Hand-over note: contract fillers, visited this week

These firms bottle small batches by hand: sauces, vitamins, cleaning liquids. They screw on plastic caps with a foil liner and need that foil bonded to the bottle's rim. They want a benchtop induction cap sealer: a unit on the bench, and a sealing head that the operator stands on each cap and triggers with the same hand. Dealers expect 20,000 a year.

What it has to do:
- Seal flat caps for mouths of 20 to 100 mm with one head, each within 4 s.
- Do four bottles a minute all shift, in rooms up to 35 °C.
- Let the operator set and read time and strength.

Where it works:
- 220 V, 50 Hz, on shared circuits: 6 A at most. The sockets are European two-pin, about 1.2 m from the bench. Many have no earth, so safety can't rely on one.
- The bench unit gets 330 x 400 mm of bench and 75 mm of height. Everything together weighs 3 kg at most, as it moves between benches.
- The head must reach bottles 0.8 m away. Shelves leave 130 mm above the caps, and the head has to stand in that.
- Operators lean on the head with up to 50 N.
- Filled bottles of up to 2 kg get put down on the bench unit, and the top must not scratch. Drips fall on everything, and it is wiped with a damp cloth.

Safety: the usual appliance rules. A 12 mm test finger must reach nothing live, and every cable end must stand a 60 N pull or push.

The maker is an ordinary small-appliance firm. It assembles and tests in house and buys from die casters, sheet-metal and machine shops, moulders, cable makers, coil winders, glass cutters, foundries, printers, extruders, board houses and part distributors.

The designer's answer:

**What the caps and sockets demand**

At 220 V, 1,200 W draws 1,200 / 220 = 5.5 A, so I take that as the rating. Four seals a minute, at an estimated 2.5 s each, means power for 10 s in 60, a duty of one sixth. The largest mouth, 100 mm, sets the coil's diameter. The unearthed sockets set the insulation: everything inside is at mains potential and stays behind double insulation.

**Coil in the hand, inverter on the bench**

The inverter could ride in the head, which would spare a heavy cable. But face, coil, former and ferrites take 18.5 mm of height, the board 1.6, a heat sink 33 and a fan 25. That leaves about 50 mm of the 130 for a grip, too little for a hand. So the head holds only the coil, its ferrites, a temperature sensor and the trigger. The price is a cable with two 2.5 mm² litz cores for 20 A, insulated for 1.5 kV.

**One switch, and a coil that stands back**

A half-bridge would hold each switch to the bus voltage, but it needs two power devices and a floating gate drive. I choose a single-switch resonant inverter. Its bus peaks at 220 × √2 = 311 V, and the tank should ring to about 1,100 V, hence a 1,350 V IGBT.

The coil has 35 turns and is 104 mm across, so it covers the rim of a 100 mm foil. With its ferrites I expect 77 µH. With 0.2 µF the tank alone rings at 1 / (2π√(LC)) = 41 kHz; the IGBT's on-time lengthens each cycle, so I expect about 31 kHz on a middling cap, above hearing. Litz of 80 × 0.2 mm suits this, as current at 31 kHz sinks about 0.37 mm into copper.

A large foil close to the coil damps the ring, and the IGBT would then switch on against voltage. The coil therefore lies 5.5 mm behind the outer face. Six ribs in the cover stop 0.5 mm short of it and keep it back.

**A head for one hand**

The head is a 112 mm disc with an upright grip, 39 mm across at the joint with its cap. The trigger sits on top, under the thumb. A cable leaving upward would add over 40 mm of relief to a 110 mm head and hit the shelf. It leaves sideways instead, below the trigger's barrel, clamped between grip and cap.

Cover and former are PBT-GF30 V0, because they surround a coil that may reach 80 °C. They are welded all round, so the face has no screws. A 20 mm cap presses on the middle of the face, and there the former's hub props it. The hub passes that load to the former's 2 mm disc, which has to be tested at 50 N.

**A case without an earth**

A folded steel box of this size has 0.28 m² of panel. At 1 mm thick it weighs 2.2 kg before anything goes in, and every panel would need a second layer of insulation. Moulded plastic insulates by itself. The case is a PP tub with 2.2 mm walls under an ABS frame with 2.5 mm walls, both V0, joined by eight screws from below.

Bottles would scratch ABS, so the top is a 235 mm square of 4 mm glass, bedded in silicone. Take a strip 60 mm wide over the 228 mm opening, with 20 N in the middle: 1,140 N mm / 160 mm³ = 7 MPa, low for float glass.

**Keys under a wiped surface**

Separate key caps would leave gaps for drips. I free seven tongues in the frame and cover them all with one 0.2 mm PET film. Each tongue thins to 1 mm over 10 mm at its root. It gives 0.45 mm at the key for about 1 N, on top of the switch's 1.6 N. Five lamps and a digital display show through windows in the film, which a clear lens closes from below.

**Getting the heat out**

The rectifier loses about 4.9 A × 1.9 V = 9 W during a seal, and I estimate up to 33 W in the IGBT. Both are screwed to an aluminium sink of about 100 g, which warms by only 42 W × 2.5 s / 90 J/K = 1.2 K a seal.

An 80 mm fan draws air through the floor. A wall hanging from the frame narrows the stream onto the fins, and it leaves through slots at the rear and sides. The gap under the floor offers π × 74 × 5 = 1,160 mm² round the intake, more than the 700 mm² between the fins.

**Cables that get pulled**

Each cable end at a housing carries a moulded TPE relief with a square neck between two collars. In the tub, a PA6 fork grips the neck. At 60 N the collar bears on about 50 mm², or 1.2 MPa. The cord has 2 x 0.75 mm² cores, enough for 6 A, and is of the light kind allowed up to 3 kg. Its plug is a CEE 7/17, since the flat Europlug stops at 2.5 A.

**Making 20,000 a year**

This volume pays for injection moulds. The tub's walls lean outward, so its slots form where the mould's halves meet, without slides. The frame's sprue is drilled out of the deck, where the glass hides it. The sink is cut from an extrusion, which asks for one section along its length. Glass and film are cut flat, the glass is then toughened, and the ferrites are pressed as plain bars. The frame's hard lacquer adds a process. The recesses under film and glass are masked for it, since a brittle coat could start cracks in the tongues.

Bought parts are the power devices, fan, switches, trigger, thermistors, coil terminals, insulating pad, plug with cord, screws and washers.

**Order of assembly**

1. Glass, panel board, lens and film go onto the frame. The power devices go onto the sink, and the sink onto the power board.
2. The coil is fixed to its former and its leads are threaded up. The cover is welded on; ferrites and sensor follow from behind.
3. The cable is spliced to the open coil unit. The body is threaded over the cable's far end and screwed down, the relief is laid in its notch, and the cap, with its trigger snapped in over silicone, closes the grip on a bead of silicone. More silicone covers the head's five screws.
4. Feet, cables, clamps, fan and power board go into the tub, and the wires are connected.
5. The frame is held nose up while its ribbon is plugged in, then lowered and screwed from below.

**Verdict on each target**

- Mouths of 20 to 100 mm: the flat face is 109 mm across, so the fit is met. Sealing at both extremes is to be tested.
- Within 4 s: to be tested; I expect about 2.5 s.
- Four a minute at 35 °C: to be tested. I estimate that the closed head bears a quarter duty. Seals of a full 4 s would exceed that, and the coil's sensor would force pauses. If any cap needs more than 3.75 s, the coil must get thicker litz.
- Time and strength set and read: met, with seven keys, digits and five lamps. Each new bottle still needs a trial.
- 6 A: to be tested. The rating gives 5.5 A at a power factor of one, and 6 A holds down to a factor of 0.91.
- No earth: met in layout, with no earth connection; insulation to be tested.
- Socket at 1.2 m: met, with 1.5 m of cord.
- Generator size: met, at 294 x 350 x 64 mm over the cable's relief, within 330 x 400 x 75 mm. That leaves only 50 mm of the space behind the case, where I would like 100 mm, so cooling there is to be tested.
- 3 kg: met, at about 2.4 kg.
- Reach of 0.8 m: met on both sides, with 1.5 m of free cable. For the right, where the cable leaves, 1 m would do. On the left it must first cross the case, and 0.8 m and 0.28 m of case already make 1.08 m; the other 0.42 m is for the turn at the relief and the rise to the cap.
- Height under the shelf: met for the head itself, at 110 mm of the 130 to the top of the button. The thumb has the other 20 mm, which is to be tried under a shelf; if that is too tight, the grip must be shorter.
- 50 N on the head: to be tested.
- 2 kg bottles: the glass carries a standing one by calculation; the blow as it is put down, and the frame and tub under the glass, are to be tested. One set down hard can break float glass into blades, so the plate is toughened. The scratch target isn't yet shown on the glass, which grit under a bottle can mark; the film, the lens in its windows and the ABS round it would soon scratch if bare. Film and lens are therefore hard-coated grades and the frame has a hard lacquer, but I count the target as missed there until the coats have been tried with sliding bottles. The glass joins that trial, with grit.
- Drips and cloth: to be tested. Silicone, film, weld and a lipped seam turn drips away, but the vents aren't sealed, and the case has no water rating. Liquid in the grip could carry mains to the hand, so its joint closes on a bead of silicone, which also runs round the cable's relief. Silicone covers the screws in the head's five wells too, and the trigger is a sealed type with silicone under its flange. The case must still reach IPX1; its vents lie under the frame's edge, which needs a drip lip if water creeps in. The model has no such lip.
- Test finger: the wall slots are 3.5 mm at their widest; the whole case is to be probed.
- 60 N at the cables: to be tested at all three reliefs and at the plug.
- Other appliance rules: not shown yet. Heating, faults, leakage current, radio interference and the coil's field at the hand need their tests.

The main weak spot is the single switch. On the largest foils I expect it to turn on some tens of volts above zero, which adds heat. Small caps also draw less than the rated power. So the IGBT's temperature on a 100 mm foil and the sealing time of a 20 mm one have to be measured first.

I hold back the release until every test named above is passed, among them the drip tests of head and case and the trial of the scratch coats.

design.py (build123d, millimetres) builds the pieces and their assembly, and ends with product, the parts list, where each made piece names the folder of its shop programs. Its other words: bodies: what moves as one, the first standing still; joins: how the copies of a body hold; joints: a tree, each at 0 in the pose drawn; flexible: thin and springy; followers: pushed along until they touch; order: each copy with the way it comes from, and how far; show: about six seconds of the product at work; limbs: a latch, tab or flap that bends as part of its piece; carries: the load of its use; yearly: how many are made in a year; spec: the ratings, loads, sizes and flows of such a product; harnesses: wires and cables with their ends, holds and runs, cut to length. Part 1 of 2:

FILE: design.py
import math

from build123d import *


UP = (Align.CENTER, Align.CENTER, Align.MIN)
CUT = Mode.SUBTRACT

# Top frame: y runs from the vents at the rear to the keys at the front
WIDTH, LENGTH, FRAME_WALL = 280, 350, 2.5
SKIRT_Z, CHEEK_Z, CROWN_Z, DECK_Z = 40, 54, 57, 60
ROLL, SHOULDER = 32, 14  # rolled ends, sloping side strips
PLATE, PLATE_T, PLATE_R, PLATE_Y, ARRIS = 235, 4, 8, 136.5, 0.5
BED, BED_RIM = 1.5, 3.5  # the deck is sunk inside a rim, for the plate's bead of silicone
SPRUE_AT, SPRUE_HOLE = (0, LENGTH / 2), 6  # the sprue is drilled out, so that the plate lies on the rim alone
LAND_W, LAND_END = 228, 317
FILM_W, FILM_L, FILM_T, FILM_R, FILM_Y = 220, 58, 0.2, 3, 285
KEYS = [(30 * k, 301) for k in range(-3, 4)]
TONGUE_W, TONGUE_ROOT, TONGUE_TIP, TONGUE_SLOT = 12, 15, 6, 1  # a tongue of the deck covers each key; root and tip from the key's middle
HINGE_L, HINGE_T = 10, 1  # its thinned root gives at about 1 N
LAMPS = [(45 + 10 * k, 271) for k in range(5)]
DISPLAY, DISPLAY_AT, LAMP_D = (52, 21), (0, 271), 4
LENS, LENS_T, LENS_AT, WINDOW = (120, 26), 0.5, (30, 271), (50, 19)

# Tub
TUB_W, TUB_REAR, TUB_FRONT, TUB_R, TUB_WALL = 240, 18, 304, 9, 2.2
FLOOR_Z, NOSE_Z, RIM_Z, STEP_Y = 5, 20, 42, 237
SLOT_W, SLOT_TOP, SLOT_PITCH, SIDE_PITCH = 2.9, 38, 4.9, 5.3
CORD_X, CORD_Z, CORD_D, CORD_PORT = -77.5, 32, 5.5, (17, 26, 38)  # port: width, sill, lintel
CABLE_Y, CABLE_Z, CABLE_D, CABLE_PORT = 60, 19, 9, (17, 12, 26)
REAR_SLOTS = [x for s in (-1, 1) for k in range(20) if abs((x := s * SLOT_PITCH * (k + 2)) - CORD_X) > 12]
SIDE_SLOTS = [36 + SIDE_PITCH * k for k in range(12)]
WELLS = [(-123, 13), (0, 14), (123, 13), (-129, 231), (129, 231)]
CASE_SCREWS = WELLS + [(x, 332) for x in (-100, 0, 100)]  # the three under the nose
FEET = [(x, y) for x in (-105, 105) for y in (36, 275)]
FOOT_D, FOOT_H, PEG_D = 17, 3, 5
TUB_SPRUE = (-45, 160)
RIM, RIM_R, CASE_HOLE = (273.4, 342.2), 5, 3.8  # with play for the scatter of the tub's shrinkage

# Bosses and holes for 2.9 tapping screws
BOSS_R, PILOT, PILOT_DEPTH, CLEAR = 3, 2.3, 8.4, 3.4

# Strain reliefs, moulded onto their cables, and the clamps that hold their square necks
CORD_RELIEF_L, CABLE_RELIEF_L, RELIEF_WALL, RIB_PITCH, TIP_GRIP = 28, 50, 1.5, 2.4, 2
NECK, NECK_L, COLLAR_W, COLLAR_T, SQUEEZE = 11, 4, 16, 3, 0.5
SHEATH_IN, SHEATH_OUT = COLLAR_T + 0.5, 5  # where the sheath ends, and how much of it the mould grips beyond the relief
CLAMP_SPAN, CLAMP_T, EAR_R = 23, 2.5, 3.2
CORD_AT = Location((CORD_X, 28, CORD_Z))
CABLE_AT = Location((104, CABLE_Y, CABLE_Z), (0, 0, 90))
CLAMPS = [at * Pos(0, -NECK_L / 2) for at in (CORD_AT, CABLE_AT)]
CLAMP_POSTS = [(at * Pos(s * CLAMP_SPAN / 2, 0)).position for at in CLAMPS for s in (-1, 1)]
PLUG_AT, PLUG_L = Location((-300, 250, 19.25), (0, 0, -100)) * Rot(Y=90), 62

# Power board, with places about its own centre
PCB_T, PCB_R, PCB_HOLE = 1.6, 2, 3.2
BOARD, BOARD_AT = (190, 114), Vector(-5, 91, 15)
BOARD_HOLES = [(x, y) for x in (-90, 90) for y in (-52, 52)] + [(30, -52), (-12, 52)]
TERMINALS = {"live": (-80, -31.5), "neutral": (-62, 3.5), "bus": (86, -30), "collector": (78, 6)}
TERMINAL_W, TERMINAL_H, TERMINAL_T, TERMINAL_PITCH = 9, 8, 1, 8  # the coil's two M4 screw terminals
COIL_TERMINALS = [Pos(TERMINALS[name]) for name in ("bus", "collector")]
HEADERS = {"panel": (-42, 52), "fan": (12, 52), "sensor": (-17, 35), "head": (74, 52)}
SINK_W, SINK_L, SINK_H, SINK_AT = 44, 56, 33, (16, 11)
SINK_FOOT, SINK_BASE, FLANK, FIN_PITCH, FINS = 3, 4, 4.5, 6, 5
SINK_HOLES = [(-9, -18), (9, 18)]
IGBT_Y, BRIDGE_Y, SENSOR_Y, DEVICE_Z = 10, -11.5, 18, 20  # on the sink's flanks
IGBT_T, BRIDGE_T, PAD_T, LUG_T, WASHER_T, LEAD_OUT = 5, 4.6, 0.3, 0.8, 0.5, 2.7
LEAD, LEAD_DRILL = (0.7, 1.2), 1.6
IGBT_LEADS = (-5.45, 0, 5.45)  # TO-247: gate, collector, emitter, from the left of its marked face
BRIDGE_LEADS = (-12.5, -2.5, 5, 12.5)  # GBJ: plus, AC, AC, minus, likewise
SINK_ON_BOARD = Pos(*SINK_AT, PCB_T)
PAD_AT = Pos(SINK_W / 2, IGBT_Y, DEVICE_Z)
IGBT_AT = PAD_AT * Pos(PAD_T, 0)
BRIDGE_AT = Location((-SINK_W / 2, BRIDGE_Y, DEVICE_Z), (0, 0, 180))
SENSOR_AT = Location((-SINK_W / 2, SENSOR_Y, DEVICE_Z), (0, 0, 180)) * Rot(X=90)
LEADS = {name: [tuple((SINK_ON_BOARD * at * Pos(LEAD_OUT, y)).position)[:2] for y in ys] for name, at, ys in (("igbt", IGBT_AT, IGBT_LEADS), ("bridge", BRIDGE_AT, BRIDGE_LEADS))}
CREEP_SLOT = (12, 1)  # each side of the collector's lead
CREEP_SLOTS = [(LEADS["igbt"][1][0] + 1, LEADS["igbt"][1][1] + y / 2) for y in IGBT_LEADS[::2]]

# Panel board
KEY_H, STEM_R, KEY_PLAY, KEY_TRAVEL = 7, 1.75, 0.2, 0.25
PANEL, PANEL_AT = (210, 52), Vector(0, FILM_Y, DECK_Z - FRAME_WALL - KEY_PLAY - KEY_H - PCB_T)
PANEL_HOLES = [(x, 4) for x in (-75, -18, 18, 75)] + [(-99, -20), (99, -20)]
RIBBON_AT = (-86, -10)
RIBBON_LINE = Pos(BOARD_AT.X, BOARD_AT.Y) * Pos(HEADERS["panel"]) * Rot(Z=16.5)  # from header to header, so that the ribbon bends only on its flat

# Bridges on the tub's floor for cable ties 2.5 wide, each moulded through a window under it
TIE_BAR, TIE_WINDOW, TIE_Z, TIE_T = (2.2, 8), (3, 4), 12, 2
SIGNAL_TIES, RIBBON_TIE = [Pos(99, 95), Pos(99, 130)], RIBBON_LINE * Pos(0, 45)

# 80 mm fan
FAN, FAN_T, FAN_PITCH, FAN_BORE, FAN_HUB = 80, 25, 71.5, 76.4, 35
FAN_AT = Vector(BOARD_AT.X + SINK_AT[0], 190, 14)
FAN_HOLES = [(x * FAN_PITCH / 2, y * FAN_PITCH / 2) for x in (-1, 1) for y in (-1, 1)]
GUIDE_T, GUIDE_Z = 1.7, 24  # the air guide's root and its lowest edge

# Sealing head
HEAD_AT = Location((380, 30, 0))
HEAD_R, HEAD_WALL, FACE_T = 56, 2.2, 2
GRIP_R, GRIP_Z, CAP_H, SEAT_X = 19.5, 85, 20, -14  # the cable enters below the trigger's barrel; the relief's inner collar bears at SEAT_X
COIL_D, COIL_EYE, COIL_H, FORMER_T = 104, 20, 6, 2
COIL_Z, COIL_PLAY, FACE_RIB_T = 5.5, 0.5, 1.1  # the coil stands back from the face, over ribs, so that the tank still rings down on the largest foil
COIL_TURNS = 35  # 77 uH on its ferrites: with 0.2 uF 31 kHz on a cap of 63, from 27 kHz on one of 20 to 45 kHz on one of 100
FORMER_Z = COIL_Z + COIL_H
SEAM_Z = FORMER_Z + FORMER_T
BRIM_Z, FLARE_Z = SEAM_Z + 9.5, SEAM_Z + 20.5  # the disc's upper edge, and the foot of the grip
WELD_H, LIP_H, LIP_T = 1.5, 3, 1.2  # the former's tongue is welded into the cover; its lip keeps drips out of the body
FERRITE, FERRITE_R, FERRITES = (38, 10, 5), 32.5, 6
HEAD_SCREWS, HEAD_BOSS_Z = PolarLocations(40, 3, 30), SEAM_Z + 8.5  # from above, into blind bosses
CAP_SCREWS = PolarLocations(13, 2, 90)
CAP_GUIDES, CAP_GUIDE, CAP_PLAY = PolarLocations(16.5, 4, 45), (3, 1), 0.15
BUTTON_HOLE, BUTTON_TRAVEL, TAG_PITCH, TAG_END = 14, 2, 6, -20
LEAD_HOLE = (0, COIL_D / 2 - 3.5)
PROBE, PROBE_AT = (12, 5, 3), Rot(Z=210) * Pos(30, 0)  # on the coil's back: the controller holds the gate off above 75 C, or if a lead breaks


def pin(r, start, end, draft=1.0):
    """A cone about z with radius r at height start, widening toward end by the draft."""
    wide = r + abs(end - start) * math.tan(math.radians(draft))
    plane = Plane((0, 0, start), z_dir=(0, 0, end - start))
    return Solid.make_cone(r, wide, abs(end - start), plane) if draft else Solid.make_cylinder(r, abs(end - start), plane)


def block(width, length, r, start, end, draft=1.0):
    """A rounded block with these sizes at height start, widening toward end by the draft."""
    more = abs(end - start) * math.tan(math.radians(draft))
    with BuildPart() as body:
        for z, grow in ((start, 0), (end, more)):
            with BuildSketch(Plane.XY.offset(z)):
                RectangleRounded(width + 2 * grow, length + 2 * grow, r + grow) if r else Rectangle(width + 2 * grow, length + 2 * grow)
        loft(ruled=True)
    return body.part


def crown(wall):
    """The frame's body: rolled at both ends, with a shoulder that falls to each flat cheek."""
    with BuildPart() as body:
        for side, inset, top in ((-1, wall, CHEEK_Z), (-1, SHOULDER, CROWN_Z), (1, SHOULDER, CROWN_Z), (1, wall, CHEEK_Z)):
            cheek = top == CHEEK_Z
            end = LENGTH / 2 - wall - 0.5 * cheek
            flat, high = LENGTH / 2 - ROLL, top - wall - SKIRT_Z
            with BuildSketch(Plane((side * (WIDTH / 2 - inset), LENGTH / 2, SKIRT_Z), (0, 1, 0), (1, 0, 0.04 * side * cheek))):
                with BuildLine():
                    Bezier((-end, 0), (2 - end, high), (-flat, high))
                    Line((-flat, high), (flat, high))
                    Bezier((flat, high), (end - 2, high), (end, 0))
                    Line((end, 0), (-end, 0))
                make_face()
        loft(ruled=True)
        if not wall:
            fillet([e for e in body.edges() if abs(e.center().X) > WIDTH / 2 - 1 and e.center().Z > SKIRT_Z + 1], 2)
    return body.part


def tongue_slot():
    """The U that frees a key's tongue."""
    with BuildSketch() as slot:
        for grow, mode in ((TONGUE_SLOT, Mode.ADD), (0, CUT)):
            with Locations((0, -TONGUE_ROOT)):
                Rectangle(TONGUE_W + 2 * grow, TONGUE_ROOT + TONGUE_TIP + grow, align=UP[1:], mode=mode)
            fillet([v for v in slot.vertices() if v.Y > 0 and math.isclose(abs(v.X), TONGUE_W / 2 + grow)], 1.5 + grow)
    return slot.sketch


def frame_outside():
    with BuildPart() as frame:
        add(crown(0))
        with Locations((0, PLATE_Y)):
            add(block(PLATE - 0.5, PLATE - 0.5, PLATE_R, DECK_Z, CHEEK_Z, 2))  # plinth
        fillet(frame.edges().group_by(Axis.Z)[-1], 1)
        with Locations((0, LAND_END - 40)):
            add(block(LAND_W, 80, 5, DECK_Z, CROWN_Z - 0.5, 25))  # key land
        with Locations((0, FILM_Y)):
            add(block(FILM_W + 0.6, FILM_L + 0.6, FILM_R + 0.3, DECK_Z - FILM_T, DECK_Z + 1), mode=CUT)
        with Locations(LENS_AT):
            add(block(LENS[0] + 0.6, LENS[1] + 0.6, FILM_R, DECK_Z - FILM_T - LENS_T, DECK_Z), mode=CUT)
        with Locations((0, PLATE_Y)):
            add(block(PLATE - 2 * BED_RIM, PLATE - 2 * BED_RIM, PLATE_R - BED_RIM, DECK_Z - BED, DECK_Z + 1), mode=CUT)
        with BuildSketch(Plane.XY.offset(DECK_Z)):
            with Locations(*KEYS):
                add(tongue_slot())
            with Locations(*LAMPS):
                Circle(LAMP_D / 2)
            with Locations(DISPLAY_AT):
                RectangleRounded(*DISPLAY, 1)
        extrude(amount=-FRAME_WALL - 0.5, mode=CUT)
    return frame.part


def frame_room():
    roof = DECK_Z - FRAME_WALL
    panel_top = PANEL_AT.Z + PCB_T
    with BuildPart() as room:
        add(crown(FRAME_WALL))
        with Locations((0, PLATE_Y)):
            add(block(PLATE - 5.5, PLATE - 5.5, PLATE_R - 2.5, roof, 50, 2))
        with Locations((0, LAND_END - 41)):
            add(block(LAND_W - 3, 79, 4, roof, 53, 25))
        with Locations((0, PLATE_Y)):
            add(block(PLATE - 3, PLATE - 3, PLATE_R - 1.5, roof - BED, DECK_Z), mode=CUT)  # under the sunk deck
        with Locations(*[(x, y - TONGUE_ROOT + HINGE_L / 2) for x, y in KEYS]):
            add(block(TONGUE_W + 3 * TONGUE_SLOT, HINGE_L, 0, DECK_Z - FILM_T - HINGE_T, roof - 1))
        for places, z in ((CASE_SCREWS, RIM_Z), ([(x, y + PANEL_AT.Y) for x, y in PANEL_HOLES], panel_top)):
            with Locations(*places):
                add(pin(BOSS_R, z, roof + 1, 0.6) - pin(PILOT / 2 + 0.05, z, roof + 1, -0.55), mode=CUT)  # bosses
    return room.part


def air_guide():
    """A wall that hangs from the roof round the fan and narrows onto the heat sink's fins."""
    top, half = DECK_Z - BED - FRAME_WALL + 0.5, FAN / 2 + 1.5
    mouth = BOARD_AT.Y + SINK_AT[1] + SINK_L / 2 + GUIDE_T + 1 - FAN_AT.Y
    with BuildPart() as guide:
        with BuildSketch(Plane.XY.offset(top)):
            inside = Polygon((SINK_W / 2, mouth), (half, -half), (half, half), (-half, half), (-half, -half), (-SINK_W / 2, mouth), align=None)
            offset(amount=GUIDE_T)
            add(inside, mode=CUT)
        extrude(amount=GUIDE_Z - top, taper=0.55)
        with Locations((0, mouth)):
            add(block(SINK_W - FLANK, 10, 0, BOARD_AT.Z + PCB_T + SINK_H, GUIDE_Z - 1), mode=CUT)
        with Locations((0, 5)):
            add(block(2 * FAN, FAN + 10, 0, FAN_AT.Z + FAN_T - 2, GUIDE_Z - 1), mode=CUT)
    return Pos(FAN_AT.X, FAN_AT.Y) * guide.part


def make_top_frame():
    with BuildPart() as frame:
        add(frame_outside())
        add(frame_room(), mode=CUT)
        add(air_guide())
        with Locations(SPRUE_AT):
            add(pin(SPRUE_HOLE / 2, DECK_Z, DECK_Z - BED - FRAME_WALL - 1, 0), mode=CUT)
    return frame.part


def lean(z):
    """How far the tub's hollow-curved wall stands out from its foot at height z."""
    t = (z - FLOOR_Z) / (SKIRT_Z - FLOOR_Z)
    return 4 * t + 10 * t * t


def flare(wall, top):
    """The tub's body, deep under the plate and shallow under the keys."""
    low = FLOOR_Z + wall
    with BuildPart() as body:
        for z in (low, (low + top) / 2, top):
            out = lean(z) - wall * math.hypot(1, lean(z + 0.5) - lean(z - 0.5))
            with BuildSketch(Plane.XY.offset(z)):
                with Locations((0, (TUB_REAR + TUB_FRONT) / 2)):
                    RectangleRounded(TUB_W + 2 * out, TUB_FRONT - TUB_REAR + 2 * out, TUB_R - wall)
        loft()
        fillet(body.faces().sort_by(Axis.Z)[0].edges(), 1 if wall else 2)
        with BuildSketch(Plane.YZ) as step:
            Polygon((STEP_Y - wall - 1, 0), (LENGTH, 0), (LENGTH, NOSE_Z + wall), (STEP_Y - wall + 2, NOSE_Z + wall), align=None)
            fillet(step.vertices().group_by(Axis.Y)[-1].sort_by(Axis.X)[0], 1 + wall)
        extrude(amount=WIDTH, both=True, mode=CUT)
    return body.part


def ports(inner):
    """The two cable windows. The halves of the mould meet in each: inner gives the share of the core."""
    shares = []
    for foot, (width, sill, lintel) in ((Pos(CORD_X, TUB_REAR), CORD_PORT), (Pos(TUB_W / 2, CABLE_Y) * Rot(Z=90), CABLE_PORT)):
        meet = foot * Pos(0, (TUB_WALL - lean(sill) - lean(lintel)) / 2)
        shares.append(meet * Pos(0, 5.4) * block(width, 10, 0, sill, RIM_Z, 3) if inner else meet * Pos(0, -9.9) * block(width, 20, 0, lintel, sill, 3))
    return shares


def tub_outside():
    with BuildPart() as tub:
        add(flare(0, SKIRT_Z))
        with Locations((0, LENGTH / 2)):
            add(block(*RIM, RIM_R, RIM_Z, SKIRT_Z, 0))  # rim, inside the frame's skirt
        with Locations(*FEET):
            add(pin(FOOT_D / 2 + 0.5, FOOT_H, NOSE_Z + 1, 5))
        with Locations(TUB_SPRUE):
            add(pin(2, FOOT_H, FLOOR_Z + 1, 3))
        slot = block(SLOT_W, 20, 0, SLOT_TOP, FLOOR_Z - 1, 0.55)
        with Locations(*[(x, TUB_REAR - 6.5) for x in REAR_SLOTS]):
            add(slot, mode=CUT)
        with Locations(*[(s * (TUB_W / 2 + 6.5), y) for s in (-1, 1) for y in SIDE_SLOTS if s < 0 or abs(y - CABLE_Y) > 13]):
            add(slot, rotation=(0, 0, 90), mode=CUT)
        add(ports(False), mode=CUT)
        with Locations(*WELLS):
            add(pin(4.7, SKIRT_Z - 0.01, 0), mode=CUT)
        with Locations(*CASE_SCREWS):
            add(pin(CASE_HOLE / 2, SKIRT_Z - 1, RIM_Z, 0), mode=CUT)
        with Locations(*FEET):
            add(pin(PEG_D / 2, FOOT_H, FOOT_H + TUB_WALL + 1, 0), mode=CUT)
        with BuildSketch(Plane.XY.offset(FLOOR_Z)):  # intake grille
            with Locations((FAN_AT.X, FAN_AT.Y)):
                Circle(FAN_BORE / 2 - 1)
                with GridLocations(5.4, 38, 13, 2):
                    Rectangle(3.2, 35, mode=Mode.INTERSECT)
        extrude(amount=TUB_WALL + 0.5, mode=CUT)
        for top in CLAMP_POSTS:  # the tall posts are cored from below
            with Locations(top):
                add(pin(1.5, -PILOT_DEPTH - 1.5, -top.Z), mode=CUT)
        with Locations(*SIGNAL_TIES, RIBBON_TIE):
            add(block(*TIE_WINDOW, 0, TIE_Z - TIE_T, FLOOR_Z - 1), mode=CUT)
    return tub.part


def tub_room():
    with BuildPart() as room:
        add(flare(TUB_WALL, RIM_Z))
        add(ports(True))
        with Locations(*FEET):
            add(pin(FOOT_D / 2 + 0.7 - TUB_WALL, FOOT_H + TUB_WALL, NOSE_Z + 3, 5))
        with Locations(*WELLS):
            add(pin(6.7, RIM_Z, FLOOR_Z), mode=CUT)
        with Locations((FAN_AT.X, FAN_AT.Y)):  # shroud under the fan
            add(pin(FAN_BORE / 2 + 1.5, FAN_AT.Z, FLOOR_Z) - pin(FAN_BORE / 2, FAN_AT.Z, FLOOR_Z, -1), mode=CUT)
        for at in CLAMPS:  # saddles under the strain reliefs
            with Locations(at):
                add(block(CLAMP_SPAN, 1.6, 0, -NECK / 2, FLOOR_Z - at.position.Z, 0.55), mode=CUT)
        for reach, top in ((-4, RIM_Z), (7, CORD_Z - 1), (40, BOARD_AT.Z - 4)):  # stepped ribs lead a pull on the cord into rim and floor, clear of the board's legs
            with Locations(CLAMPS[0] * Pos(0, reach - 30, -CORD_Z)), GridLocations(CLAMP_SPAN - 2, 0, 2, 1):
                add(block(1.4, 60, 0, top, FLOOR_Z, 0.55), mode=CUT)
        with Locations(*[(x, STEP_Y + 10) for x, y in FEET if y > STEP_Y]), GridLocations(20, 0, 2, 1):  # ribs lead the front feet's load across the step
            add(block(1.4, 90, 0, SKIRT_Z, FLOOR_Z, 0.55), mode=CUT)
        with Locations(*SIGNAL_TIES, RIBBON_TIE):
            add(block(*TIE_BAR, 0, TIE_Z, FLOOR_Z, 3), mode=CUT)
        posts = [(top, BOSS_R, PILOT, PILOT_DEPTH) for top in CLAMP_POSTS + [BOARD_AT + p for p in BOARD_HOLES]]
        for top, r, pilot, depth in posts + [(FAN_AT + p, 3.5, 2.8, 7.5) for p in FAN_HOLES]:
            with Locations(top):
                add(pin(r, 0, FLOOR_Z - top.Z), mode=CUT)
                add(pin(pilot / 2, 0, -depth, 0))
    return room.part


def make_tub():
    with BuildPart() as tub:
        add(tub_outside())
        add(tub_room(), mode=CUT)
    return tub.part


def make_top_plate():
    with BuildPart() as plate:
        with BuildSketch():
            RectangleRounded(PLATE, PLATE, PLATE_R)
        extrude(amount=PLATE_T)
        chamfer(plate.edges().group_by(Axis.Z)[-1] + plate.edges().group_by(Axis.Z)[0], ARRIS)
    return plate.part


def make_overlay():  # its adhesive stops 3 short of each tongue, so that the film gives with it
    with BuildPart() as film:
        with BuildSketch():
            with Locations((0, FILM_Y)):
                RectangleRounded(FILM_W, FILM_L, FILM_R)
            with Locations(DISPLAY_AT):
                RectangleRounded(*WINDOW, 1, mode=CUT)
            with Locations(*LAMPS):
                Circle(LAMP_D / 2, mode=CUT)
        extrude(amount=FILM_T)
    return film.part


def make_display_lens():  # insulates the digits and lamps
    with BuildPart() as lens:
        with BuildSketch():
            RectangleRounded(*LENS, FILM_R)
        extrude(amount=LENS_T)
    return lens.part


def make_foot():
    neck = FOOT_H + TUB_WALL
    with BuildPart() as foot:
        with BuildSketch(Plane.XZ):
            Polygon((0, 0), (FOOT_D / 2 - 1, 0), (FOOT_D / 2, 1), (FOOT_D / 2, FOOT_H), (PEG_D / 2, FOOT_H),
                    (PEG_D / 2, neck), (PEG_D / 2 + 0.5, neck), (PEG_D / 2 - 0.5, neck + 2.5), (0, neck + 2.5), align=None)  # barbed peg
        revolve(axis=Axis.Z)
    return foot.part


def sheath(cord, length):
    """The end of a bought cable, which its relief is moulded over."""
    return Rot(X=90) * pin(cord / 2, -SHEATH_IN, length + SHEATH_OUT, 0)


def make_relief(cord, length):
    """A ribbed sleeve along -y. Its square neck takes the twist, and a collar at each end of the neck takes pull and push."""
    r, root = cord / 2 + RELIEF_WALL, -NECK_L - COLLAR_T
    with BuildPart() as relief:
        with BuildSketch():
            Polygon((0, root), (0, -length), (r - 0.6, -length), (r, 1 - length), (r, root), align=None)
            with Locations(*[(r, 3 + RIB_PITCH * k - length) for k in range(int((length + root - 2) / RIB_PITCH))]):
                Circle(0.6, mode=CUT)
        revolve(axis=Axis.Y)
        with BuildSketch(), Locations((0, -NECK_L / 2)):
            RectangleRounded(COLLAR_W, NECK_L + 2 * COLLAR_T, 0.5)
            with GridLocations(NECK + COLLAR_W, 0, 2, 1):
                Rectangle(COLLAR_W, NECK_L, mode=CUT)
        extrude(amount=NECK / 2, both=True)
        add(sheath(cord, length), mode=CUT)
    return relief.part


def make_cord_relief():
    return make_relief(CORD_D, CORD_RELIEF_L)


def make_cable_relief():
    return make_relief(CABLE_D, CABLE_RELIEF_L)


def clamp_gap():
    return block(NECK, 2 * NECK_L, 0, NECK / 2 - SQUEEZE, -NECK)


def make_clamp():  # a fork between the relief's collars, with two ears
    with BuildPart() as clamp:
        for end in (NECK / 2 - SQUEEZE + CLAMP_T, SQUEEZE - NECK / 2):
            add(block(NECK + 2 * CLAMP_T, NECK_L, 0, 0, end, -1))
        add(block(CLAMP_SPAN, NECK_L, 0, 0, CLAMP_T, -1))
        add(clamp_gap(), mode=CUT)
        with GridLocations(CLAMP_SPAN, 0, 2, 1):
            add(pin(EAR_R, 0, CLAMP_T, -1))
            Hole(CLEAR / 2)
    return clamp.part


def make_power_board():
    with BuildPart() as board:
        with BuildSketch():
            RectangleRounded(*BOARD, PCB_R)
            with Locations(*BOARD_HOLES, *[Vector(SINK_AT) + p for p in SINK_HOLES]):
                Circle(PCB_HOLE / 2, mode=CUT)
            with Locations(*LEADS["igbt"], *LEADS["bridge"]):
                Circle(LEAD_DRILL / 2, mode=CUT)
            with Locations(*COIL_TERMINALS), GridLocations(TERMINAL_PITCH, TERMINAL_PITCH, 2, 2):
                Circle(LEAD_DRILL / 2, mode=CUT)
            with Locations(*CREEP_SLOTS):
                SlotOverall(*CREEP_SLOT, mode=CUT)
        extrude(amount=PCB_T)
    return board.part


def make_panel_board():
    with BuildPart() as board:
        with BuildSketch():
            RectangleRounded(*PANEL, PCB_R)
            with Locations(*PANEL_HOLES):
                Circle(PCB_HOLE / 2, mode=CUT)
        extrude(amount=PCB_T)
    return board.part


def sink_section():
    """Two thick flanks for the devices, tapered fins between them, two feet."""
    root = SINK_FOOT + SINK_BASE
    with BuildSketch() as section:
        with Locations((0, SINK_FOOT)):
            Rectangle(SINK_W, SINK_H - SINK_FOOT, align=UP[1:])
        with Locations((0, root)):
            Rectangle(SINK_W - 2 * FLANK, SINK_H, align=UP[1:], mode=CUT)
            with GridLocations(FIN_PITCH, 0, FINS, 1):
                Polygon((-1, 0), (1, 0), (0.65, SINK_H - root), (-0.65, SINK_H - root), align=None)
        with Locations(*[(x, 0) for x, y in SINK_HOLES]):
            Rectangle(6, SINK_FOOT, align=UP[1:])
        fillet(section.vertices(), 0.5)
    return section.sketch


def make_heat_sink():
    with BuildPart() as sink:
        with BuildSketch(Plane.XZ):
            add(sink_section())
        extrude(amount=SINK_L / 2, both=True)
        with Locations(*SINK_HOLES):
            add(pin(1.5, 0, SINK_FOOT + SINK_BASE + 1, 0), mode=CUT)  # M3
        with Locations(*[at * Rot(Y=90) for at in (PAD_AT, BRIDGE_AT, SENSOR_AT)]):
            add(pin(1.5, 0, -FLANK - 1, 0), mode=CUT)  # M3
    return sink.part


def bell(wall):
    """The head's flared disc and upright grip."""
    drop = 0.73 * wall
    with BuildPart() as body:
        with BuildSketch(Plane.XZ) as half:
            Polygon((0, SEAM_Z), (HEAD_R - wall, SEAM_Z), (HEAD_R - 0.4 - wall, BRIM_Z - drop), (GRIP_R + 2.5 - wall, FLARE_Z - drop), (GRIP_R - wall, GRIP_Z), (0, GRIP_Z), align=None)
            fillet(half.vertices().sort_by(Axis.Y)[2], 4 - wall)
            fillet(half.vertices().sort_by(Axis.Y)[4], 16 + wall)
        revolve(axis=Axis.Z)
    return body.part


def cable_seat(way):
    """The notch for the relief's neck and the flat for its outer collar: below the seam in the grip, above it in the cap."""
    floor = GRIP_Z + way * (NECK - SQUEEZE) / 2
    neck = Pos(SEAT_X - NECK_L / 2, 0) * block(NECK_L + 2, NECK, 0, floor, GRIP_Z)
    collar = Pos(SEAT_X - NECK_L - COLLAR_T / 2, 0) * block(COLLAR_T, COLLAR_W + 1, 0, floor, GRIP_Z)
    return neck + collar


def seat_cheeks(start, end):
    """Two ribs beside the notch, on which the relief's inner collar bears."""
    return [Pos(SEAT_X - NECK_L / 2, s * (NECK / 2 + 1)) * block(NECK_L - 0.2, 3, 0, start, end, 0.6) for s in (-1, 1)]


def head_outside():
    with BuildPart() as head:
        add(bell(0))
        add(cable_seat(-1), mode=CUT)
        with CAP_SCREWS:
            add(pin(PILOT / 2, GRIP_Z, GRIP_Z - PILOT_DEPTH, 0), mode=CUT)
        with HEAD_SCREWS:
            add(pin(3, HEAD_BOSS_Z + 2, HEAD_BOSS_Z + 12), mode=CUT)
            add(pin(CLEAR / 2, HEAD_BOSS_Z, HEAD_BOSS_Z + 2, 0), mode=CUT)
    return head.part


def head_room():
    with BuildPart() as room:
        add(bell(HEAD_WALL))
        with HEAD_SCREWS:  # wells, each with a socket that shrouds the former's boss
            add(pin(4.7, HEAD_BOSS_Z - 3, HEAD_BOSS_Z + 12), mode=CUT)
            add(pin(BOSS_R + 0.3, HEAD_BOSS_Z, HEAD_BOSS_Z - 4))
        with CAP_SCREWS:  # bosses, each tied to the grip by a rib
            add(pin(BOSS_R - 0.2, GRIP_Z - PILOT_DEPTH - 1.6, GRIP_Z), mode=CUT)
            add(Pos(4, 0) * block(4, 1.6, 0, GRIP_Z - PILOT_DEPTH - 1, GRIP_Z), mode=CUT)
        add(seat_cheeks(GRIP_Z - NECK / 2 - 1.5, GRIP_Z), mode=CUT)
    return room.part


def make_head_body():
    with BuildPart() as head:
        add(head_outside())
        add(head_room(), mode=CUT)
    return head.part


def cap_outside():
    top = GRIP_Z + CAP_H
    with BuildPart() as cap:
        add(pin(GRIP_R, GRIP_Z, top, -2))
        fillet(cap.edges().sort_by(Axis.Z)[-1], 1.5)
        add(pin(BUTTON_HOLE / 2, top, top - HEAD_WALL - 1, 0), mode=CUT)
        with CAP_SCREWS:
            add(pin(3, GRIP_Z + 2, top), mode=CUT)
            add(pin(CLEAR / 2, GRIP_Z, GRIP_Z + 2, 0), mode=CUT)
    return cap.part


def cap_room():
    with BuildPart() as room:
        add(pin(GRIP_R - HEAD_WALL, GRIP_Z, GRIP_Z + CAP_H - HEAD_WALL, -2))
        fillet(room.edges().sort_by(Axis.Z)[-1], 0.6)
        add(seat_cheeks(GRIP_Z, GRIP_Z + CAP_H), mode=CUT)
        add(cable_seat(1))
        with CAP_SCREWS:
            add(pin(4.8, GRIP_Z, GRIP_Z + CAP_H), mode=CUT)
    return room.part


def cap_guides():
    """Ribs whose bevelled ends lead the cap straight down into the grip, so that it can't slide across the cores and shear them."""
    with BuildPart() as guides:
        add(pin(GRIP_R - HEAD_WALL - CAP_PLAY, GRIP_Z, GRIP_Z - LIP_H, -10))
        add(pin(GRIP_R - HEAD_WALL / 2, GRIP_Z, GRIP_Z + CAP_H - HEAD_WALL / 2, -2))
        rib = block(*CAP_GUIDE, 0, GRIP_Z - LIP_H, GRIP_Z + CAP_H, 0.55)
        add(Part() + [at * rib for at in CAP_GUIDES], mode=Mode.INTERSECT)
    return guides.part


def make_grip_cap():
    with BuildPart() as cap:
        add(cap_outside())
        add(cap_room(), mode=CUT)
        add(cap_guides())
    return cap.part


def cover_outside():
    with BuildPart() as cover:
        add(pin(HEAD_R, FORMER_Z, 0, -1.5))
        fillet(cover.edges().sort_by(Axis.Z)[0], 1)
    return cover.part


def cover_room():
    with BuildPart() as room:
        add(pin(HEAD_R - FACE_T, FORMER_Z, FACE_T, -1.5))
        with PolarLocations(FERRITE_R, FERRITES):  # ribs that keep the coil back
            add(block(FERRITE[0], FACE_RIB_T, 0, COIL_Z - COIL_PLAY, FACE_T), mode=CUT)
        fillet(room.edges().group_by(Axis.Z)[0], 0.6)
    return room.part


def make_face_cover():
    with BuildPart() as cover:
        add(cover_outside())
        add(cover_room(), mode=CUT)
    return cover.part


def former_bore():
    return pin(COIL_EYE / 2 - 2, FACE_T - FORMER_Z, FORMER_T)


def make_coil_former():  # z = 0 is the disc's underside
    tongue, lip, boss_top = HEAD_R - FACE_T, HEAD_R - HEAD_WALL - 0.3, HEAD_BOSS_Z - FORMER_Z
    with BuildPart() as former:
        add(pin(HEAD_R, 0, FORMER_T, 0))
        add(pin(tongue, 0, -WELD_H, -1.5) - pin(tongue - LIP_T, 0, -WELD_H))
        add(pin(lip, FORMER_T, FORMER_T + LIP_H, -1) - pin(lip - LIP_T, FORMER_T, FORMER_T + LIP_H))
        with BuildSketch(Plane.XY.offset(FORMER_T)):  # a pocket for each ferrite
            with PolarLocations(FERRITE_R, FERRITES):
                Rectangle(FERRITE[0] + 0.8 + 2 * LIP_T, FERRITE[1] + 0.8 + 2 * LIP_T)
                Rectangle(FERRITE[0] + 0.8, FERRITE[1] + 0.8, mode=CUT)
            Circle(lip - LIP_T / 2, mode=Mode.INTERSECT)
            Circle(FERRITE_R / 2, mode=CUT)
        extrude(amount=2)
        with HEAD_SCREWS:
            add(pin(BOSS_R, boss_top, FORMER_T) - pin(PILOT / 2 + 0.05, boss_top, FORMER_T, -0.55))
        with Locations(LEAD_HOLE):
            Hole(1.8)
        with Locations(PROBE_AT):
            add(block(PROBE[0] + 0.6, PROBE[1] + 0.6, 0.5, 0, FORMER_T), mode=CUT)
        add(pin(COIL_EYE / 2 - 0.3, 0, FACE_T - FORMER_Z, -1))  # hub, which props the face
        add(former_bore(), mode=CUT)
        with Locations((0, -COIL_EYE / 2)):
            add(block(4, 5, 0, -0.5, -FORMER_Z), mode=CUT)  # way for the inner lead
    return former.part


def make_coil():
    with BuildPart() as coil:
        Cylinder(COIL_D / 2, COIL_H, align=UP)
        Hole(COIL_EYE / 2)
    return coil.part


def make_ferrite():
    with BuildPart() as bar:
        Box(*FERRITE, align=UP)
        fillet(bar.edges().filter_by(Axis.Z), 1)
    return bar.part


# Bought parts


def make_screw(d, length, head, high, tip):
    """Pan head with a cross recess."""
    with BuildPart() as screw:
        Cylinder(head / 2, high, align=UP)
        fillet(screw.edges().sort_by(Axis.Z)[-1], high / 2)
        with Locations((0, 0, high)), PolarLocations(0, 2, angular_range=180):
            Box(head / 2, d / 4, high, mode=CUT)
        add(pin(d / 2, 0, tip - length, 0))
        add(pin(d / 2, tip - length, -length, -25))
    return screw.part


def make_washer():
    with BuildPart() as washer:
        Cylinder(3.5, WASHER_T, align=UP)
        Hole(1.6)
    return washer.part


def make_device(width, below, above, thick, leads):
    """A power package that stands against x = 0, about its screw hole."""
    with BuildPart() as device:
        with Locations((thick / 2, 0, (above - below) / 2)):
            Box(thick, width, above + below)
        with Locations(Rot(Y=90)):
            Hole(1.7)
        with Locations(*[(LEAD_OUT, y, -DEVICE_Z - PCB_T - 1.5) for y in leads]):
            Box(*LEAD, DEVICE_Z + PCB_T + 1.5 - below, align=UP)
    return device.part


def make_pad():
    with BuildPart() as pad:
        with BuildSketch(Plane.YZ):
            with Locations((0, -3)):
                Rectangle(22, 28)
            Circle(1.6, mode=CUT)
        extrude(amount=PAD_T)
    return pad.part


def make_thermistor():
    with BuildPart() as lug:
        with BuildSketch(Plane.YZ):
            with Locations((-3, 0)):
                SlotOverall(13, 7)
            Circle(1.6, mode=CUT)
        extrude(amount=LUG_T)
        with Locations(Location((2, -10, 0), (90, 0, 0))):
            Cylinder(1.9, 9)
    return lug.part


def make_coil_terminal():
    """A brass bridge on four pins, with its M4 screw and spring washer as they stand on a ring lug."""
    with BuildPart() as terminal:
        Box(TERMINAL_W, TERMINAL_W, TERMINAL_H, align=UP)
        Box(TERMINAL_W - 2 * TERMINAL_T, TERMINAL_W, TERMINAL_H - TERMINAL_T, align=UP, mode=CUT)
        with Locations((0, 0, -PCB_T - 1.5)), GridLocations(TERMINAL_PITCH, TERMINAL_PITCH, 2, 2):
            Box(TERMINAL_T, TERMINAL_T, PCB_T + 1.5, align=UP)
        with Locations((0, 0, TERMINAL_H + LUG_T + WASHER_T)):
            add(pin(TERMINAL_W / 2, -WASHER_T, 0, 0))
            add(make_screw(4, 8, 8, 3.1, 0.5))
    return terminal.part


def make_probe():
    with BuildPart() as probe:
        Box(*PROBE, align=UP)
        fillet(probe.edges().filter_by(Axis.Z), 1)
    return probe.part


def make_fan_frame():
    with BuildPart() as frame:
        with BuildSketch():
            RectangleRounded(FAN, FAN, 3.5)
            Circle(FAN_BORE / 2, mode=CUT)
            with Locations(*FAN_HOLES):
                Circle(2.15, mode=CUT)
        extrude(amount=FAN_T)
        with BuildSketch(Plane.XY.offset(FAN_T)):
            Circle(FAN_HUB / 2)
            with PolarLocations(0, 2, angular_range=180):
                Rectangle(FAN - 1, 4)
        extrude(amount=-3)
    return frame.part


def make_fan_rotor():
    with BuildPart() as rotor:
        with Locations((0, 0, 0.5)):
            Cylinder(FAN_HUB / 2, FAN_T - 3.9, align=UP)
        with PolarLocations(FAN_HUB / 2 + 7, 7), Locations((0, 0, 11)):
            Box(22, 20, 1, rotation=(-50, 0, 0))
    return rotor.part


def make_key_body():
    with BuildPart() as body:
        Box(6, 6, 3.5, align=UP)
        with GridLocations(6.4, 4.5, 2, 2):
            Box(0.6, 0.7, 1.3, align=UP)
        add(pin(STEM_R + 0.1, 3.5, 2.2, 0), mode=CUT)
    return body.part


def make_key_stem():
    return pin(STEM_R, 2.7, KEY_H, 0)


def make_trigger_body():
    with BuildPart() as body:
        Cylinder(9, 2.5, align=UP)
        add(pin(BUTTON_HOLE / 2 - 0.1, 0, -14, 0))
        with BuildSketch(Plane.XZ):  # two barbs
            Polygon((6, -HEAD_WALL), (6, -7), (BUTTON_HOLE / 2 + 0.5, -HEAD_WALL), align=None)
            mirror(about=Plane.YZ)
        extrude(amount=1.5, both=True)
        with Locations((0, 0, TAG_END)), GridLocations(0, TAG_PITCH, 1, 2):
            Box(2.8, 0.5, 6, align=UP)
        add(pin(5.6, 2.5, -BUTTON_TRAVEL, 0), mode=CUT)
    return body.part


def make_trigger_button():
    with BuildPart() as button:
        Cylinder(5.5, 5, align=UP)
        fillet(button.edges().sort_by(Axis.Z)[-1], 1)
    return button.part


def make_plug():  # CEE 7/17
    with BuildPart() as plug:
        with BuildSketch(Plane.XZ):
            Polygon((0, 0), (18.4, 0), (18.4, 17.5), (19.25, 17.5), (19.25, 21.5), (9, 38), (6, 38), (4.5, PLUG_L), (0, PLUG_L), align=None)
        revolve(axis=Axis.Z)
        with GridLocations(34, 0, 2, 1):
            Box(20, 7.5, 17.5, align=UP, mode=CUT)
    return plug.part


def make_plug_pin():
    with BuildPart() as contact:
        add(pin(2.4, 0, -19, 0))
        fillet(contact.edges().sort_by(Axis.Z)[0], 1.7)
    return contact.part

SINK = Pos(BOARD_AT) * SINK_ON_BOARD
TERMINAL_PLACES = [Pos(BOARD_AT) * at * Pos(0, 0, PCB_T) for at in COIL_TERMINALS]
FORMER_AT = HEAD_AT * Pos(0, 0, FORMER_Z)
TRIGGER_AT = HEAD_AT * Pos(0, 0, GRIP_Z + CAP_H)
GRIP_RELIEF_AT = HEAD_AT * Location((SEAT_X, 0, GRIP_Z), (0, 0, -90))
KEY_PLACES = [Pos(x, y, PANEL_AT.Z + PCB_T) for x, y in KEYS]

if __name__ == "__main__":
    panel_screw, tapping = (make_screw(2.9, length, 5.5, 2.4, 2.3) for length in (8, 9.5))
    fan_screw, washer, coil_terminal = make_screw(3.5, 32, 6.6, 2.9, 2.8), make_washer(), make_coil_terminal()
    m3x6, m3x8, m3x10 = (Pos(0, 0, WASHER_T) * make_screw(3, length, 5.6, 2.4, 0.4) for length in (6, 8, 10))
    foot, clamp, cable_relief, ferrite, key_body, key_stem = make_foot(), make_clamp(), make_cable_relief(), make_ferrite(), make_key_body(), make_key_stem()
    from_below, from_side = Rot(X=180), Rot(Y=90)
    foot_seats = [SINK * Pos(*p, -PCB_T) * from_below for p in SINK_HOLES]
    *device_seats, lug_seat = (SINK * at * Pos(t, 0) * from_side for at, t in ((IGBT_AT, IGBT_T), (BRIDGE_AT, BRIDGE_T), (SENSOR_AT, LUG_T)))
    assembly = Compound(children=[
        Location() * make_tub(),  # Tub-1
        Location() * make_top_frame(),  # Top frame-1
        Pos(0, PLATE_Y, DECK_Z) * make_top_plate(),  # Top plate-1
        Pos(0, 0, DECK_Z - FILM_T) * make_overlay(),  # Overlay-1
        Pos(*LENS_AT, DECK_Z - FILM_T - LENS_T) * make_display_lens(),  # Display lens-1
        *[Pos(p) * foot for p in FEET],  # Foot
        *[Pos(*p, SKIRT_Z) * from_below * tapping for p in CASE_SCREWS],  # Case screw
        CORD_AT * make_cord_relief(),  # Cord relief-1
        *[at * cable_relief for at in (CABLE_AT, GRIP_RELIEF_AT)],  # Cable relief
        *[at * clamp for at in CLAMPS],  # Cord clamp
        *[Pos(top + (0, 0, CLAMP_T)) * tapping for top in CLAMP_POSTS],  # Clamp screw
        PLUG_AT * make_plug(),  # Mains plug-1
        *[PLUG_AT * Pos(0, y) * make_plug_pin() for y in (-9.5, 9.5)],  # Plug pin
        Pos(BOARD_AT) * make_power_board(),  # Power board-1
        *[Pos(BOARD_AT + (*p, PCB_T)) * tapping for p in BOARD_HOLES],  # Board screw
        *[at * coil_terminal for at in TERMINAL_PLACES],  # Coil terminal
        SINK * make_heat_sink(),  # Heat sink-1
        *[at * m3x8 for at in foot_seats],  # Sink screw
        SINK * PAD_AT * make_pad(),  # Insulating pad-1
        SINK * IGBT_AT * make_device(15.9, 14.8, 6.2, IGBT_T, IGBT_LEADS),  # IGBT-1
        SINK * BRIDGE_AT * make_device(30, 11, 9, BRIDGE_T, BRIDGE_LEADS),  # Bridge rectifier-1
        *[at * m3x10 for at in device_seats],  # Device screw
        SINK * SENSOR_AT * make_thermistor(),  # Thermistor-1
        lug_seat * m3x6,  # Lug screw-1
        *[at * washer for at in (*device_seats, lug_seat, *foot_seats)],  # Wave washer
        Pos(FAN_AT) * make_fan_frame(),  # Fan frame-1
        Pos(FAN_AT) * make_fan_rotor(),  # Fan rotor-1
        *[Pos(FAN_AT + (*p, FAN_T)) * fan_screw for p in FAN_HOLES],  # Fan screw
        Pos(PANEL_AT) * make_panel_board(),  # Panel board-1
        *[Pos(PANEL_AT + p) * from_below * panel_screw for p in PANEL_HOLES],  # Panel screw
        *[at * key_body for at in KEY_PLACES],  # Key switch
        *[at * key_stem for at in KEY_PLACES],  # Key stem
        HEAD_AT * make_face_cover(),  # Face cover-1
        FORMER_AT * make_coil_former(),  # Coil former-1
        HEAD_AT * Pos(0, 0, COIL_Z) * make_coil(),  # Coil-1
        *[FORMER_AT * at * Pos(0, 0, FORMER_T) * ferrite for at in PolarLocations(FERRITE_R, FERRITES)],  # Ferrite
        FORMER_AT * PROBE_AT * make_probe(),  # Coil thermistor-1
        HEAD_AT * make_head_body(),  # Head body-1
        *[HEAD_AT * at * Pos(0, 0, HEAD_BOSS_Z + 2) * tapping for at in HEAD_SCREWS],  # Head screw
        HEAD_AT * make_grip_cap(),  # Grip cap-1
        *[HEAD_AT * at * Pos(0, 0, GRIP_Z + 2) * tapping for at in CAP_SCREWS],  # Cap screw
        TRIGGER_AT * make_trigger_body(),  # Trigger switch-1
        TRIGGER_AT * make_trigger_button(),  # Trigger button-1
    ])


def copies(piece, count):
    return [f"{piece}-{k + 1}" for k in range(count)]


def put(names, way, travel=30):
    return {"put": names, "from": way, "travel": travel}


def on(at, *point):
    """A point of a placed piece, in the product's frame."""
    return list((at * Pos(*point)).position)


def way_of(at, *way):
    """A direction of a placed piece, in the product's frame."""
    return list((at * Pos(*way)).position - at.position)


def in_head(*points):
    return [on(HEAD_AT, *point) for point in points]


def cord_bend(centre, r, *angles):
    return [on(Pos(centre) * Rot(Z=angle), r, 0, CORD_D / 2) for angle in range(*angles)]


def socket(ref):
    return {"board": "Power board-1", "ref": ref, "after": BOARD_IN}


def ring_lug(k, out):
    return {"on": f"Coil terminal-{k}", "by": "ring M4", "at": on(TERMINAL_PLACES[k - 1], 0, 0, TERMINAL_H), "out": out, "row": ABOVE, "after": BOARD_IN}


def lead(unit, at, out):
    return {"on": unit, "by": "lead", "at": at, "out": out}


def splice(*at):
    return {"by": "splice", "at": on(HEAD_AT, *at), "along": DOWN}


def stripped(at):
    """Where a cable's sheath ends, just inside its relief."""
    return {"by": "strip", "at": on(at, 0, SHEATH_IN, 0), "along": way_of(at, 0, 1, 0)}


def moulded_on(relief, at, length):
    """A relief's hold on its cable, which is free from the relief's tip on."""
    return {"by": relief, "at": on(at, 0, TIP_GRIP - length, 0), "along": way_of(at, 0, 1, 0), "after": relief}


def dab(base, at, along, after):
    """A bed of neutral-cure silicone."""
    return {"by": "glue", "on": base, "at": at, "along": along, "after": after}


def tie(bridge, bundle):
    return {"tie": "Tub-1", "at": on(bridge, 0, 0, TIE_Z + bundle / 2), "along": way_of(bridge, 0, 1, 0), "row": way_of(bridge, 1, 0, 0), "after": BOARD_IN}


ABOVE, DOWN, LEFT, RIGHT, AHEAD, BACK = [0, 0, 1], [0, 0, -1], [-1, 0, 0], [1, 0, 0], [0, 1, 0], [0, -1, 0]
KEY_NUMBERS = range(1, len(KEYS) + 1)
KEY_TILT = round(math.degrees((KEY_PLAY + KEY_TRAVEL) / (TONGUE_ROOT + STEM_R)), 2)
FAN_UNIT = {"bought": "brushless fan with closed corners, 80 mm square, 25 deep, 12 V 2.2 W", "material": "PBT-GF30", "finish": "black plastic"}
KEY_UNIT = {"bought": "tact switch 6 mm square with a 7 mm stem, SMD, 1.6 N", "material": "PA6", "finish": "black plastic"}
TRIGGER_UNIT = {"bought": "snap-in push button 14 mm, momentary, normally open, all plastic, sealed to IP65, 250 V 3 A, 4 N", "material": "PA6"}
PLUG_UNIT = {"bought": "European mains plug CEE 7/17, 10 A, on 1.5 m of cord H03VV-F 2 x 0.75 mm2"}

# Wiring: all of it is at mains potential inside double insulation, so there is no earth; ways and lengths inside the housings
BOARD_IN = "Board screw-1"  # the tub is wired once the power board is screwed down
MAINS_AMPS, COIL_AMPS, FAN_AMPS, PANEL_AMPS, SIGNAL_AMPS = 5.5, 20, 0.2, 0.15, 0.001
LITZ, SIGNAL, NTC_LEAD = "2.5 mm2 PTFE", "0.25 mm2 PTFE", "AWG26 PTFE"
MAINS_CORES = [("INLET", "L", "live", "brown"), ("N", "N", "neutral", "blue")]
HEAD_CORES = [  # net, end in the tub, end in the head, wire, amps
    ("BUS", "bus.1", "outer splice.1", f"{LITZ} red", COIL_AMPS),
    ("COLLECTOR", "collector.1", "inner splice.1", f"{LITZ} white", COIL_AMPS),  # the ringing end goes to the coil's eye, farthest from the seam and its screws
    ("TRIGGER", "signals.1", "trigger.1", f"{SIGNAL} yellow", SIGNAL_AMPS),
    ("PROBE", "signals.2", "probe splice.1", f"{SIGNAL} violet", SIGNAL_AMPS),
    ("GND", "signals.3", "common splice.1", f"{SIGNAL} black", SIGNAL_AMPS),
]
CORD_WAY = [[-72, -45, 33], [-78, -104, 22], [-114, -134, 12], [-172, -168, CORD_D / 2],
            *cord_bend((-360, -130), 165, 300, 170, -20), *cord_bend((-475, 70), 55, 180, -10, -30), *cord_bend((-378, -20), 50, 180, 370, 30)]
CABLE_WAY = [[190, 52, 16], *[[x, y, CABLE_D / 2] for x, y in ((260, -50), (390, -185), (525, -225), (620, -310), (570, -410), (420, -385), (290, -270))], [200, -150, 14], [245, -10, 80]]

MAINS_CORD = {
    "name": "Mains cord", "after": "Mains plug-1",
    "ends": {"plug": {"on": "Mains plug-1", "by": "mould", "at": on(PLUG_AT, 0, 0, PLUG_L), "out": way_of(PLUG_AT, 0, 0, 1)},
             "tub": stripped(CORD_AT), "live": socket("J1") | {"by": "ferrule", "out": BACK}, "neutral": socket("J2") | {"by": "ferrule", "out": BACK}},
    "holds": {"relief": moulded_on("Cord relief-1", CORD_AT, CORD_RELIEF_L),
              "dab": dab("Power board-1", [-78, 74, 18.5], [1, 0.7, 0], BOARD_IN)},  # should its screw loosen, the long core stays away from the vents
    "runs": [["relief", 1500, *CORD_WAY, "plug"],
             ["relief", CORD_RELIEF_L + SHEATH_IN - TIP_GRIP, "tub"],
             ["tub", 33, "live"],
             ["tub", 66, [-89, 46, 32], [-94, 61, 26], "dab", 17, "neutral"]],  # round the live terminal, so that its screw and the fuse stay free
    "cables": [{"kind": "2x0.75 black mains cord H03VV-F", "d": CORD_D, "from": "plug", "to": "tub", "cores": [[net, pole, pole, colour, MAINS_AMPS] for net, pole, end, colour in MAINS_CORES]}],
    "wires": [[net, f"tub.{pole}", f"{end}.1", f"0.75 mm2 {colour}", MAINS_AMPS] for net, pole, end, colour in MAINS_CORES],
}
OUTER_SPLICE, INNER_SPLICE = splice(-3, 7, 48), splice(-3, -6, 48)
OUTER_TAIL = {  # the winding's own litz, sleeved, and threaded through the former before the face cover is welded on
    "name": "Outer coil tail", "after": "Coil-1",
    "ends": {"coil": lead("Coil-1", on(FORMER_AT, *LEAD_HOLE, 0), ABOVE), "splice": OUTER_SPLICE},
    "holds": {"dab": dab("Coil former-1", on(HEAD_AT, 0, 23, SEAM_Z + 3), BACK, "Ferrite-1")},
    "runs": [["coil", 32, *in_head((0, 40, 20.5)), "dab", 42, *in_head((0, 9, 24)), "splice"]],
    "wires": [["BUS", "coil.1", "splice.1", f"{LITZ} red", COIL_AMPS]],
}
INNER_TAIL = {  # likewise, through the hub
    "name": "Inner coil tail", "after": "Coil-1",
    "ends": {"coil": lead("Coil-1", on(HEAD_AT, 0, -COIL_EYE / 2, COIL_Z + 2.5), AHEAD), "splice": INNER_SPLICE},
    "runs": [["coil", 48, "splice"]],
    "wires": [["COLLECTOR", "coil.1", "splice.1", f"{LITZ} white", COIL_AMPS]],
}
HEAD_CABLE = {  # two litz and three signal cores, all insulated for 1.5 kV, in a PVC sheath; the splices are soldered, under two layers of shrink sleeve
    "name": "Head cable", "after": "@inductor",
    "ends": {"bus": ring_lug(1, BACK), "collector": ring_lug(2, RIGHT), "signals": socket("J6"), "tub": stripped(CABLE_AT), "grip": stripped(GRIP_RELIEF_AT),
             "outer splice": OUTER_SPLICE | {"along": ABOVE, "mates": "Outer coil tail.splice"}, "inner splice": INNER_SPLICE | {"along": ABOVE, "mates": "Inner coil tail.splice"},
             "probe splice": splice(-11, -9, 44), "common splice": splice(-11, 0, 54),
             **{name: lead("Coil thermistor-1", on(FORMER_AT * PROBE_AT, -4, y, PROBE[2]), ABOVE) for name, y in (("probe", 1), ("common", -1))},
             "trigger": {"on": "Trigger switch-1", "by": "solder", "at": on(TRIGGER_AT, 1.4, 0, TAG_END + 2), "out": RIGHT, "row": AHEAD, "pitch": TAG_PITCH}},
    "holds": {"tub relief": moulded_on("Cable relief-1", CABLE_AT, CABLE_RELIEF_L), "grip relief": moulded_on("Cable relief-2", GRIP_RELIEF_AT, CABLE_RELIEF_L),
              **{f"tie {k}": tie(place, 3) for k, place in enumerate(SIGNAL_TIES, 1)}},
    "runs": [["tub", CABLE_RELIEF_L + SHEATH_IN - TIP_GRIP, "tub relief", 1500, *CABLE_WAY, "grip relief", CABLE_RELIEF_L + SHEATH_IN - TIP_GRIP, "grip"],
             ["tub", 60, [93, 58, 25], [96, 50, 35], [91, 38, 35], [83, 39, 29], "bus"],
             ["tub", 52, [93, 65, 24], [94, 86, 28], "collector"],
             ["tub", 42, [95, 68, 17], "tie 1", 35, "tie 2", 70, [96, 150, 20], [84, 156, 32], [72, 149, 38], "signals"],
             ["grip", 45, *in_head((-4, 3, 81)), "outer splice"],
             ["grip", 45, *in_head((-4, -3, 81)), "inner splice"],
             ["grip", 47, *in_head((-7, -1, 81), (-10, -4, 68)), "probe splice", 36, "probe"],
             ["grip", 35, *in_head((-7, 0, 81)), "common splice", 48, "common"],
             ["grip", 88, *in_head((-3, 0, 76), (2, 0, 55), (10, 0, 55), (9, 0, 80)), "trigger"]],  # a loop, so that the trigger is soldered and sleeved with the cap off
    "cables": [{"kind": "3x0.25 + 2x2.5 grey flex cable, PTFE cores for 1500 V", "d": CABLE_D, "from": "tub", "to": "grip", "cores": [[net, net, net, wire, amps] for net, *ends, wire, amps in HEAD_CORES]}],
    "wires": [*[[net, f"{strip}.{net}", end, wire, amps] for net, *ends, wire, amps in HEAD_CORES for strip, end in zip(("tub", "grip"), ends)],
              ["PROBE", "probe splice.1", "probe.1", f"{NTC_LEAD} white", SIGNAL_AMPS], ["GND", "common splice.1", "common.2", f"{NTC_LEAD} white", SIGNAL_AMPS],
              ["GND", "common splice.1", "trigger.2", f"{SIGNAL} black", SIGNAL_AMPS]],
}
